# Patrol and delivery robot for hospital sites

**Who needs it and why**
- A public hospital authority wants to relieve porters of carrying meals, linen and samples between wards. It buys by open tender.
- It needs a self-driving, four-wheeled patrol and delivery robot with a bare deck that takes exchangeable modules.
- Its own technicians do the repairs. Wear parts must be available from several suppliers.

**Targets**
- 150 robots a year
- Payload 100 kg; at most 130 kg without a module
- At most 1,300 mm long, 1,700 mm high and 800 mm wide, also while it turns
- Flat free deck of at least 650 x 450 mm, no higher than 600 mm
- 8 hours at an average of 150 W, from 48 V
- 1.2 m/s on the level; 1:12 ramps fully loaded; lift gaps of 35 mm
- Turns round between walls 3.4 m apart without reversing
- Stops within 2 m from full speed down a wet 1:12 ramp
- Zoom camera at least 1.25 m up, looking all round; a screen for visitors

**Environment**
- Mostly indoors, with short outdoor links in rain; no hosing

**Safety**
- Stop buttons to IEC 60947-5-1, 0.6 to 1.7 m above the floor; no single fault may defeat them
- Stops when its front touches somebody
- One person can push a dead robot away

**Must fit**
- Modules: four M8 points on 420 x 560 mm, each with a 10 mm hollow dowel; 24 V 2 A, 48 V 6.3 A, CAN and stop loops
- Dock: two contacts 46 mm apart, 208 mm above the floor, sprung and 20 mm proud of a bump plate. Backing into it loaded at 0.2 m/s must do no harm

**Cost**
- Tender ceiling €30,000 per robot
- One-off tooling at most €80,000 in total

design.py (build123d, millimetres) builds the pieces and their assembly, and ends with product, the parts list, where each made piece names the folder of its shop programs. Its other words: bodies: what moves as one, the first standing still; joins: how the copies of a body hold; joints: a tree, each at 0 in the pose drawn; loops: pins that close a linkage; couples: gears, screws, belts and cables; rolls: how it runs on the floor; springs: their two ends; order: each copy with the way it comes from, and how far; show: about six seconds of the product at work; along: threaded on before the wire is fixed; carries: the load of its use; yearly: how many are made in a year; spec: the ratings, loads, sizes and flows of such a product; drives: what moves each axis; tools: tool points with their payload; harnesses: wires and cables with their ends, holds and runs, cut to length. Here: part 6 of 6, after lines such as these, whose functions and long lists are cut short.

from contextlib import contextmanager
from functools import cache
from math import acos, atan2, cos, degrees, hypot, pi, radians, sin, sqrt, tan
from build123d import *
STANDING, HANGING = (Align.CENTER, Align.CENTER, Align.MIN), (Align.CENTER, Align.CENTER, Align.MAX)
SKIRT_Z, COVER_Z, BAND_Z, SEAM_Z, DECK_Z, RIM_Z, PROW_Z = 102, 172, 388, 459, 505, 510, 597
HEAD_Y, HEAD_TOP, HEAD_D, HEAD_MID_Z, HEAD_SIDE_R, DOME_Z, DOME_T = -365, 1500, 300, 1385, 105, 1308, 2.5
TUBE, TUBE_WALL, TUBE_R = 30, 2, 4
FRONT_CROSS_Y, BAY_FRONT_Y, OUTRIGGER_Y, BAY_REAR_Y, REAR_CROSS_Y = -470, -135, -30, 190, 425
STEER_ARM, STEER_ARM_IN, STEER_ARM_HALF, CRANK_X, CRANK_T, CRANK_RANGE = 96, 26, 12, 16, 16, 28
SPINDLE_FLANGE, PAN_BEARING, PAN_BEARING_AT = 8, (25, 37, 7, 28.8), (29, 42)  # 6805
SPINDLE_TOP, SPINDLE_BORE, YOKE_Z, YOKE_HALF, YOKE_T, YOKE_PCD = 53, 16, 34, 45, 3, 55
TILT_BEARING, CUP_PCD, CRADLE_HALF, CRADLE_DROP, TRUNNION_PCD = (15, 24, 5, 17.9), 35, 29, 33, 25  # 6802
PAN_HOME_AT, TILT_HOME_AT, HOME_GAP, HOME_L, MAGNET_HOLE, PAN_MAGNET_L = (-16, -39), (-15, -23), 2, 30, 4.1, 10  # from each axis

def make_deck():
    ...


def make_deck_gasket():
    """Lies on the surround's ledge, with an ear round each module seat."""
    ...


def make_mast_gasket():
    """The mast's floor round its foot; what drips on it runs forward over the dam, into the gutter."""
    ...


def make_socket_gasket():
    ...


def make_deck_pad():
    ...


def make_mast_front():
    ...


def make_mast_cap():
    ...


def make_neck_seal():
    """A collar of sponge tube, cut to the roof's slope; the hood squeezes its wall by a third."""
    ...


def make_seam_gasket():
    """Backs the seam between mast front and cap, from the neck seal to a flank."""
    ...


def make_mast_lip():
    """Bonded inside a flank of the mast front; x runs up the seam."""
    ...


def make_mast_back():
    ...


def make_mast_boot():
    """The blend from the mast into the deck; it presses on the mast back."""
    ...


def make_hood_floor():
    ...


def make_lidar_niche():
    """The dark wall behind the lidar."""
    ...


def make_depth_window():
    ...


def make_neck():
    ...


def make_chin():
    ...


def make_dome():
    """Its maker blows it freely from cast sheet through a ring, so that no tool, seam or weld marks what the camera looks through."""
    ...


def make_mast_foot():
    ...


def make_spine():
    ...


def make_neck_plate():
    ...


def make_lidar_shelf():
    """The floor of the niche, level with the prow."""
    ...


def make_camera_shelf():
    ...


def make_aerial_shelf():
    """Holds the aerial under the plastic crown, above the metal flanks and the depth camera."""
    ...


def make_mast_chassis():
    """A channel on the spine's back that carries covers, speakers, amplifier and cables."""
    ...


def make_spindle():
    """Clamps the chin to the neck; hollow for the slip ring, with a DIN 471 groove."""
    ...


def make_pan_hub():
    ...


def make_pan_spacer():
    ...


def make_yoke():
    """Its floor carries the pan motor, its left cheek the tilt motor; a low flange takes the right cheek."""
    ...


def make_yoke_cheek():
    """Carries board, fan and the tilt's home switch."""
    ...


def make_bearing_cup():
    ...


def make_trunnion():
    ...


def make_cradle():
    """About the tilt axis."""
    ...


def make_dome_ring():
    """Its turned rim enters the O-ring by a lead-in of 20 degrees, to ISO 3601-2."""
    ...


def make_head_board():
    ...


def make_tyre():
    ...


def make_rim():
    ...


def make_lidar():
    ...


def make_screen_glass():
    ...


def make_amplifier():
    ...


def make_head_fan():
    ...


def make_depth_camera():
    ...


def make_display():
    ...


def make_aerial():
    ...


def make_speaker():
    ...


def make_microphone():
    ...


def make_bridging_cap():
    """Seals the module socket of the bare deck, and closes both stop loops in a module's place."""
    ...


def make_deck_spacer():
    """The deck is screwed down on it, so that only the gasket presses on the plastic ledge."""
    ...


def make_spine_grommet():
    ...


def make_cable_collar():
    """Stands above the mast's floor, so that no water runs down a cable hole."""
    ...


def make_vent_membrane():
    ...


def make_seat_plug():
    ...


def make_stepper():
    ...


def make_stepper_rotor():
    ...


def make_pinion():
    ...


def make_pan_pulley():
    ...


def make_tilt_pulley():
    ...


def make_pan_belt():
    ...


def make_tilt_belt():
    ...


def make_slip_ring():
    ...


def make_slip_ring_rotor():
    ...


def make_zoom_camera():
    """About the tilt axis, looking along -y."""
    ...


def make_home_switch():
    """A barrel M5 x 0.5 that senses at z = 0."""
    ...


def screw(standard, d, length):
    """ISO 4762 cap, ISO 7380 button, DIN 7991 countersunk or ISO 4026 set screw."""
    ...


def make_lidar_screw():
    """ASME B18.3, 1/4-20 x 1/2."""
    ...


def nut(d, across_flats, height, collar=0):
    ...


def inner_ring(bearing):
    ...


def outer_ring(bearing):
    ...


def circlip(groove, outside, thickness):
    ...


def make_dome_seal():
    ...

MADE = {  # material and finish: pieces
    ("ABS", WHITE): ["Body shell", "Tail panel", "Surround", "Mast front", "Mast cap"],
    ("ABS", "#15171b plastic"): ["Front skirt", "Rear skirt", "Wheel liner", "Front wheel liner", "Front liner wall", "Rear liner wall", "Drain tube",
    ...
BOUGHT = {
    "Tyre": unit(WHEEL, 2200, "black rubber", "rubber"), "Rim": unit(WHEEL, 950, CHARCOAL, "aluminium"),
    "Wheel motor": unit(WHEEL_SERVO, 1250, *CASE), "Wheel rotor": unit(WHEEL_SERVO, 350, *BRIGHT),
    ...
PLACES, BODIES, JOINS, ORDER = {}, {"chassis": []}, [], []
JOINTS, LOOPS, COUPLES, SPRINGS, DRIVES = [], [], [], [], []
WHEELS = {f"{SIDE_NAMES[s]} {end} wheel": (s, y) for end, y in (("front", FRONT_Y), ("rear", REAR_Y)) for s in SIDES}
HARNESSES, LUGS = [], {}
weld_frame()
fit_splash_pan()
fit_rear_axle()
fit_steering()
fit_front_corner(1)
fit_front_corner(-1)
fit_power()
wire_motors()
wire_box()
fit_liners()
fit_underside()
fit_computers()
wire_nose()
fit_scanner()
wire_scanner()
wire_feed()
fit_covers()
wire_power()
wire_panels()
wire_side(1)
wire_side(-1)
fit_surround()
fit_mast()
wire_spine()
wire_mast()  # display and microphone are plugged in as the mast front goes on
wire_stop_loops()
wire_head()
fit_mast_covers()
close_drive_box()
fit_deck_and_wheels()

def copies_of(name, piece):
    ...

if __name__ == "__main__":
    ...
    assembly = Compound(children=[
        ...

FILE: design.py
        *copies_of("Mast foot", make_mast_foot()),  # Mast foot
        *copies_of("Spine", make_spine()),  # Spine
        *copies_of("Spine grommet", make_spine_grommet()),  # Spine grommet
        *copies_of("Lidar shelf", make_lidar_shelf()),  # Lidar shelf
        *copies_of("Camera shelf", make_camera_shelf()),  # Camera shelf
        *copies_of("Aerial shelf", make_aerial_shelf()),  # Aerial shelf
        *copies_of("Neck plate", make_neck_plate()),  # Neck plate
        *copies_of("Lidar niche", make_lidar_niche()),  # Lidar niche
        *copies_of("Neck", make_neck()),  # Neck
        *copies_of("Neck seal", make_neck_seal()),  # Neck seal
        *copies_of("Cap screw M5x20", screw("ISO4762", 5, 20)),  # Cap screw M5x20
        *copies_of("Chin", make_chin()),  # Chin
        *copies_of("Spindle", make_spindle()),  # Spindle
        *copies_of("Pan magnet", Cylinder(2, PAN_MAGNET_L, align=STANDING)),  # Pan magnet
        *copies_of("Pan pulley", make_pan_pulley()),  # Pan pulley
        *copies_of("Set screw M3x5", screw("ISO4026", 3, 5)),  # Set screw M3x5
        *copies_of("Slip ring", make_slip_ring()),  # Slip ring
        *copies_of("Slip ring rotor", make_slip_ring_rotor()),  # Slip ring rotor
        *copies_of("Yoke", make_yoke()),  # Yoke
        *copies_of("Yoke cheek", make_yoke_cheek()),  # Yoke cheek
        *copies_of("Pan hub", make_pan_hub()),  # Pan hub
        *copies_of("Pan inner ring", inner_ring(PAN_BEARING)),  # Pan inner ring
        *copies_of("Pan outer ring", outer_ring(PAN_BEARING)),  # Pan outer ring
        *copies_of("Pan spacer", make_pan_spacer()),  # Pan spacer
        *copies_of("Button screw M3x8", screw("ISO7380", 3, 8)),  # Button screw M3x8
        *copies_of("Head fan", make_head_fan()),  # Head fan
        *copies_of("Button screw M3x10", screw("ISO7380", 3, 10)),  # Button screw M3x10
        *copies_of("Home switch", make_home_switch()),  # Home switch
        *copies_of("Thin nut M5", nut(5, 8, 2.5)),  # Thin nut M5
        *copies_of("Stepper", make_stepper()),  # Stepper
        *copies_of("Stepper rotor", make_stepper_rotor()),  # Stepper rotor
        *copies_of("Pinion", make_pinion()),  # Pinion
        *copies_of("Spindle circlip", circlip(23.9, 28.8, 1.2)),  # Spindle circlip
        *copies_of("Cradle", make_cradle()),  # Cradle
        *copies_of("Tilt magnet", Cylinder(2, YOKE_T, align=STANDING)),  # Tilt magnet
        *copies_of("Trunnion", make_trunnion()),  # Trunnion
        *copies_of("Zoom camera", make_zoom_camera()),  # Zoom camera
        *copies_of("Bearing cup", make_bearing_cup()),  # Bearing cup
        *copies_of("Tilt inner ring", inner_ring(TILT_BEARING)),  # Tilt inner ring
        *copies_of("Tilt outer ring", outer_ring(TILT_BEARING)),  # Tilt outer ring
        *copies_of("Trunnion circlip", circlip(14.3, 17.9, 1)),  # Trunnion circlip
        *copies_of("Tilt pulley", make_tilt_pulley()),  # Tilt pulley
        *copies_of("Pan belt", make_pan_belt()),  # Pan belt
        *copies_of("Tilt belt", make_tilt_belt()),  # Tilt belt
        *copies_of("Head board", make_head_board()),  # Head board
        *copies_of("Mast chassis", make_mast_chassis()),  # Mast chassis
        *copies_of("Amplifier", make_amplifier()),  # Amplifier
        *copies_of("Speaker", make_speaker()),  # Speaker
        *copies_of("Lidar", make_lidar()),  # Lidar
        *copies_of("Lidar dowel", Cylinder(2, 10, align=STANDING)),  # Lidar dowel
        *copies_of("Lidar screw", make_lidar_screw()),  # Lidar screw
        *copies_of("Button screw M6x12", screw("ISO7380", 6, 12)),  # Button screw M6x12
        *copies_of("Depth camera", make_depth_camera()),  # Depth camera
        *copies_of("Aerial", make_aerial()),  # Aerial
        *copies_of("Cable collar", make_cable_collar()),  # Cable collar
        *copies_of("Mast front", make_mast_front()),  # Mast front
        *copies_of("Mast lip", make_mast_lip()),  # Mast lip
        *copies_of("Hood floor", make_hood_floor()),  # Hood floor
        *copies_of("Display", make_display()),  # Display
        *copies_of("Depth window", make_depth_window()),  # Depth window
        *copies_of("Screen glass", make_screen_glass()),  # Screen glass
        *copies_of("Microphone", make_microphone()),  # Microphone
        *copies_of("Mast back", make_mast_back()),  # Mast back
        *copies_of("Mast cap", make_mast_cap()),  # Mast cap
        *copies_of("Mast gasket", make_mast_gasket()),  # Mast gasket
        *copies_of("Vent membrane", make_vent_membrane()),  # Vent membrane
        *copies_of("Seam gasket", make_seam_gasket()),  # Seam gasket
        *copies_of("Dome seal", make_dome_seal()),  # Dome seal
        *copies_of("Dome", make_dome()),  # Dome
        *copies_of("Dome ring", make_dome_ring()),  # Dome ring
        *copies_of("Cap screw M4x8", screw("ISO4762", 4, 8)),  # Cap screw M4x8
        *copies_of("Deck pad", make_deck_pad()),  # Deck pad
        *copies_of("Deck spacer", make_deck_spacer()),  # Deck spacer
        *copies_of("Deck", make_deck()),  # Deck
        *copies_of("Deck gasket", make_deck_gasket()),  # Deck gasket
        *copies_of("Socket gasket", make_socket_gasket()),  # Socket gasket
        *copies_of("Mast boot", make_mast_boot()),  # Mast boot
        *copies_of("Deck screw", screw("DIN7991", 6, 20)),  # Deck screw
        *copies_of("Seat plug", make_seat_plug()),  # Seat plug
        *copies_of("Bridging cap", make_bridging_cap()),  # Bridging cap
        *copies_of("Rim", make_rim()),  # Rim
        *copies_of("Tyre", make_tyre()),  # Tyre
        *copies_of("Cap screw M8x25", screw("ISO4762", 8, 25)),  # Cap screw M8x25
    ])

product = {
    "name": "Modular patrol and delivery robot, carrier with bare deck",
    "yearly": 150,
    "pieces": {**{name: {"folder": name.lower().replace(" ", "_"), "material": material, "finish": finish} for (material, finish), names in MADE.items() for name in names}, **BOUGHT},
    "bodies": BODIES,
    "joins": JOINS,
    "joints": JOINTS,
    "loops": LOOPS,
    "couples": COUPLES,
    "springs": SPRINGS,
    "drives": DRIVES,
    "rolls": {"along": [0, -1, 0], "wheels": [[wheel, f"Tyre-{k}"] for k, wheel in enumerate(WHEELS, 1)]},
    "tools": [{"on": "Deck-1", "at": [0, (BAY_FRONT_Y + REAR_CROSS_Y) / 2 - TUBE, DECK_Z], "payload_kg": 100}],
    "carries": [{"on": ["Deck-1"], "newtons": 981}],
    "harnesses": HARNESSES,
    "order": ORDER,
    "spec": {"size": [610, 1131, HEAD_TOP], "grams": 100000, "volts": 48, "watts": 150, "run_hours": 8},  # the mass is an estimate, without a module
    "show": [{"move": {"roll": 600}, "seconds": 1.5},
             {"move": {"steering": CRANK_RANGE, "pan": 120, "tilt": 40}, "seconds": 1.2},
             {"move": {"steering": -CRANK_RANGE, "pan": -120, "tilt": -15}, "seconds": 1.5},
             {"move": {"steering": 0, "pan": 0, "tilt": 0}, "seconds": 1},
             {"move": {"roll": 1200}, "seconds": 1.5}],
}
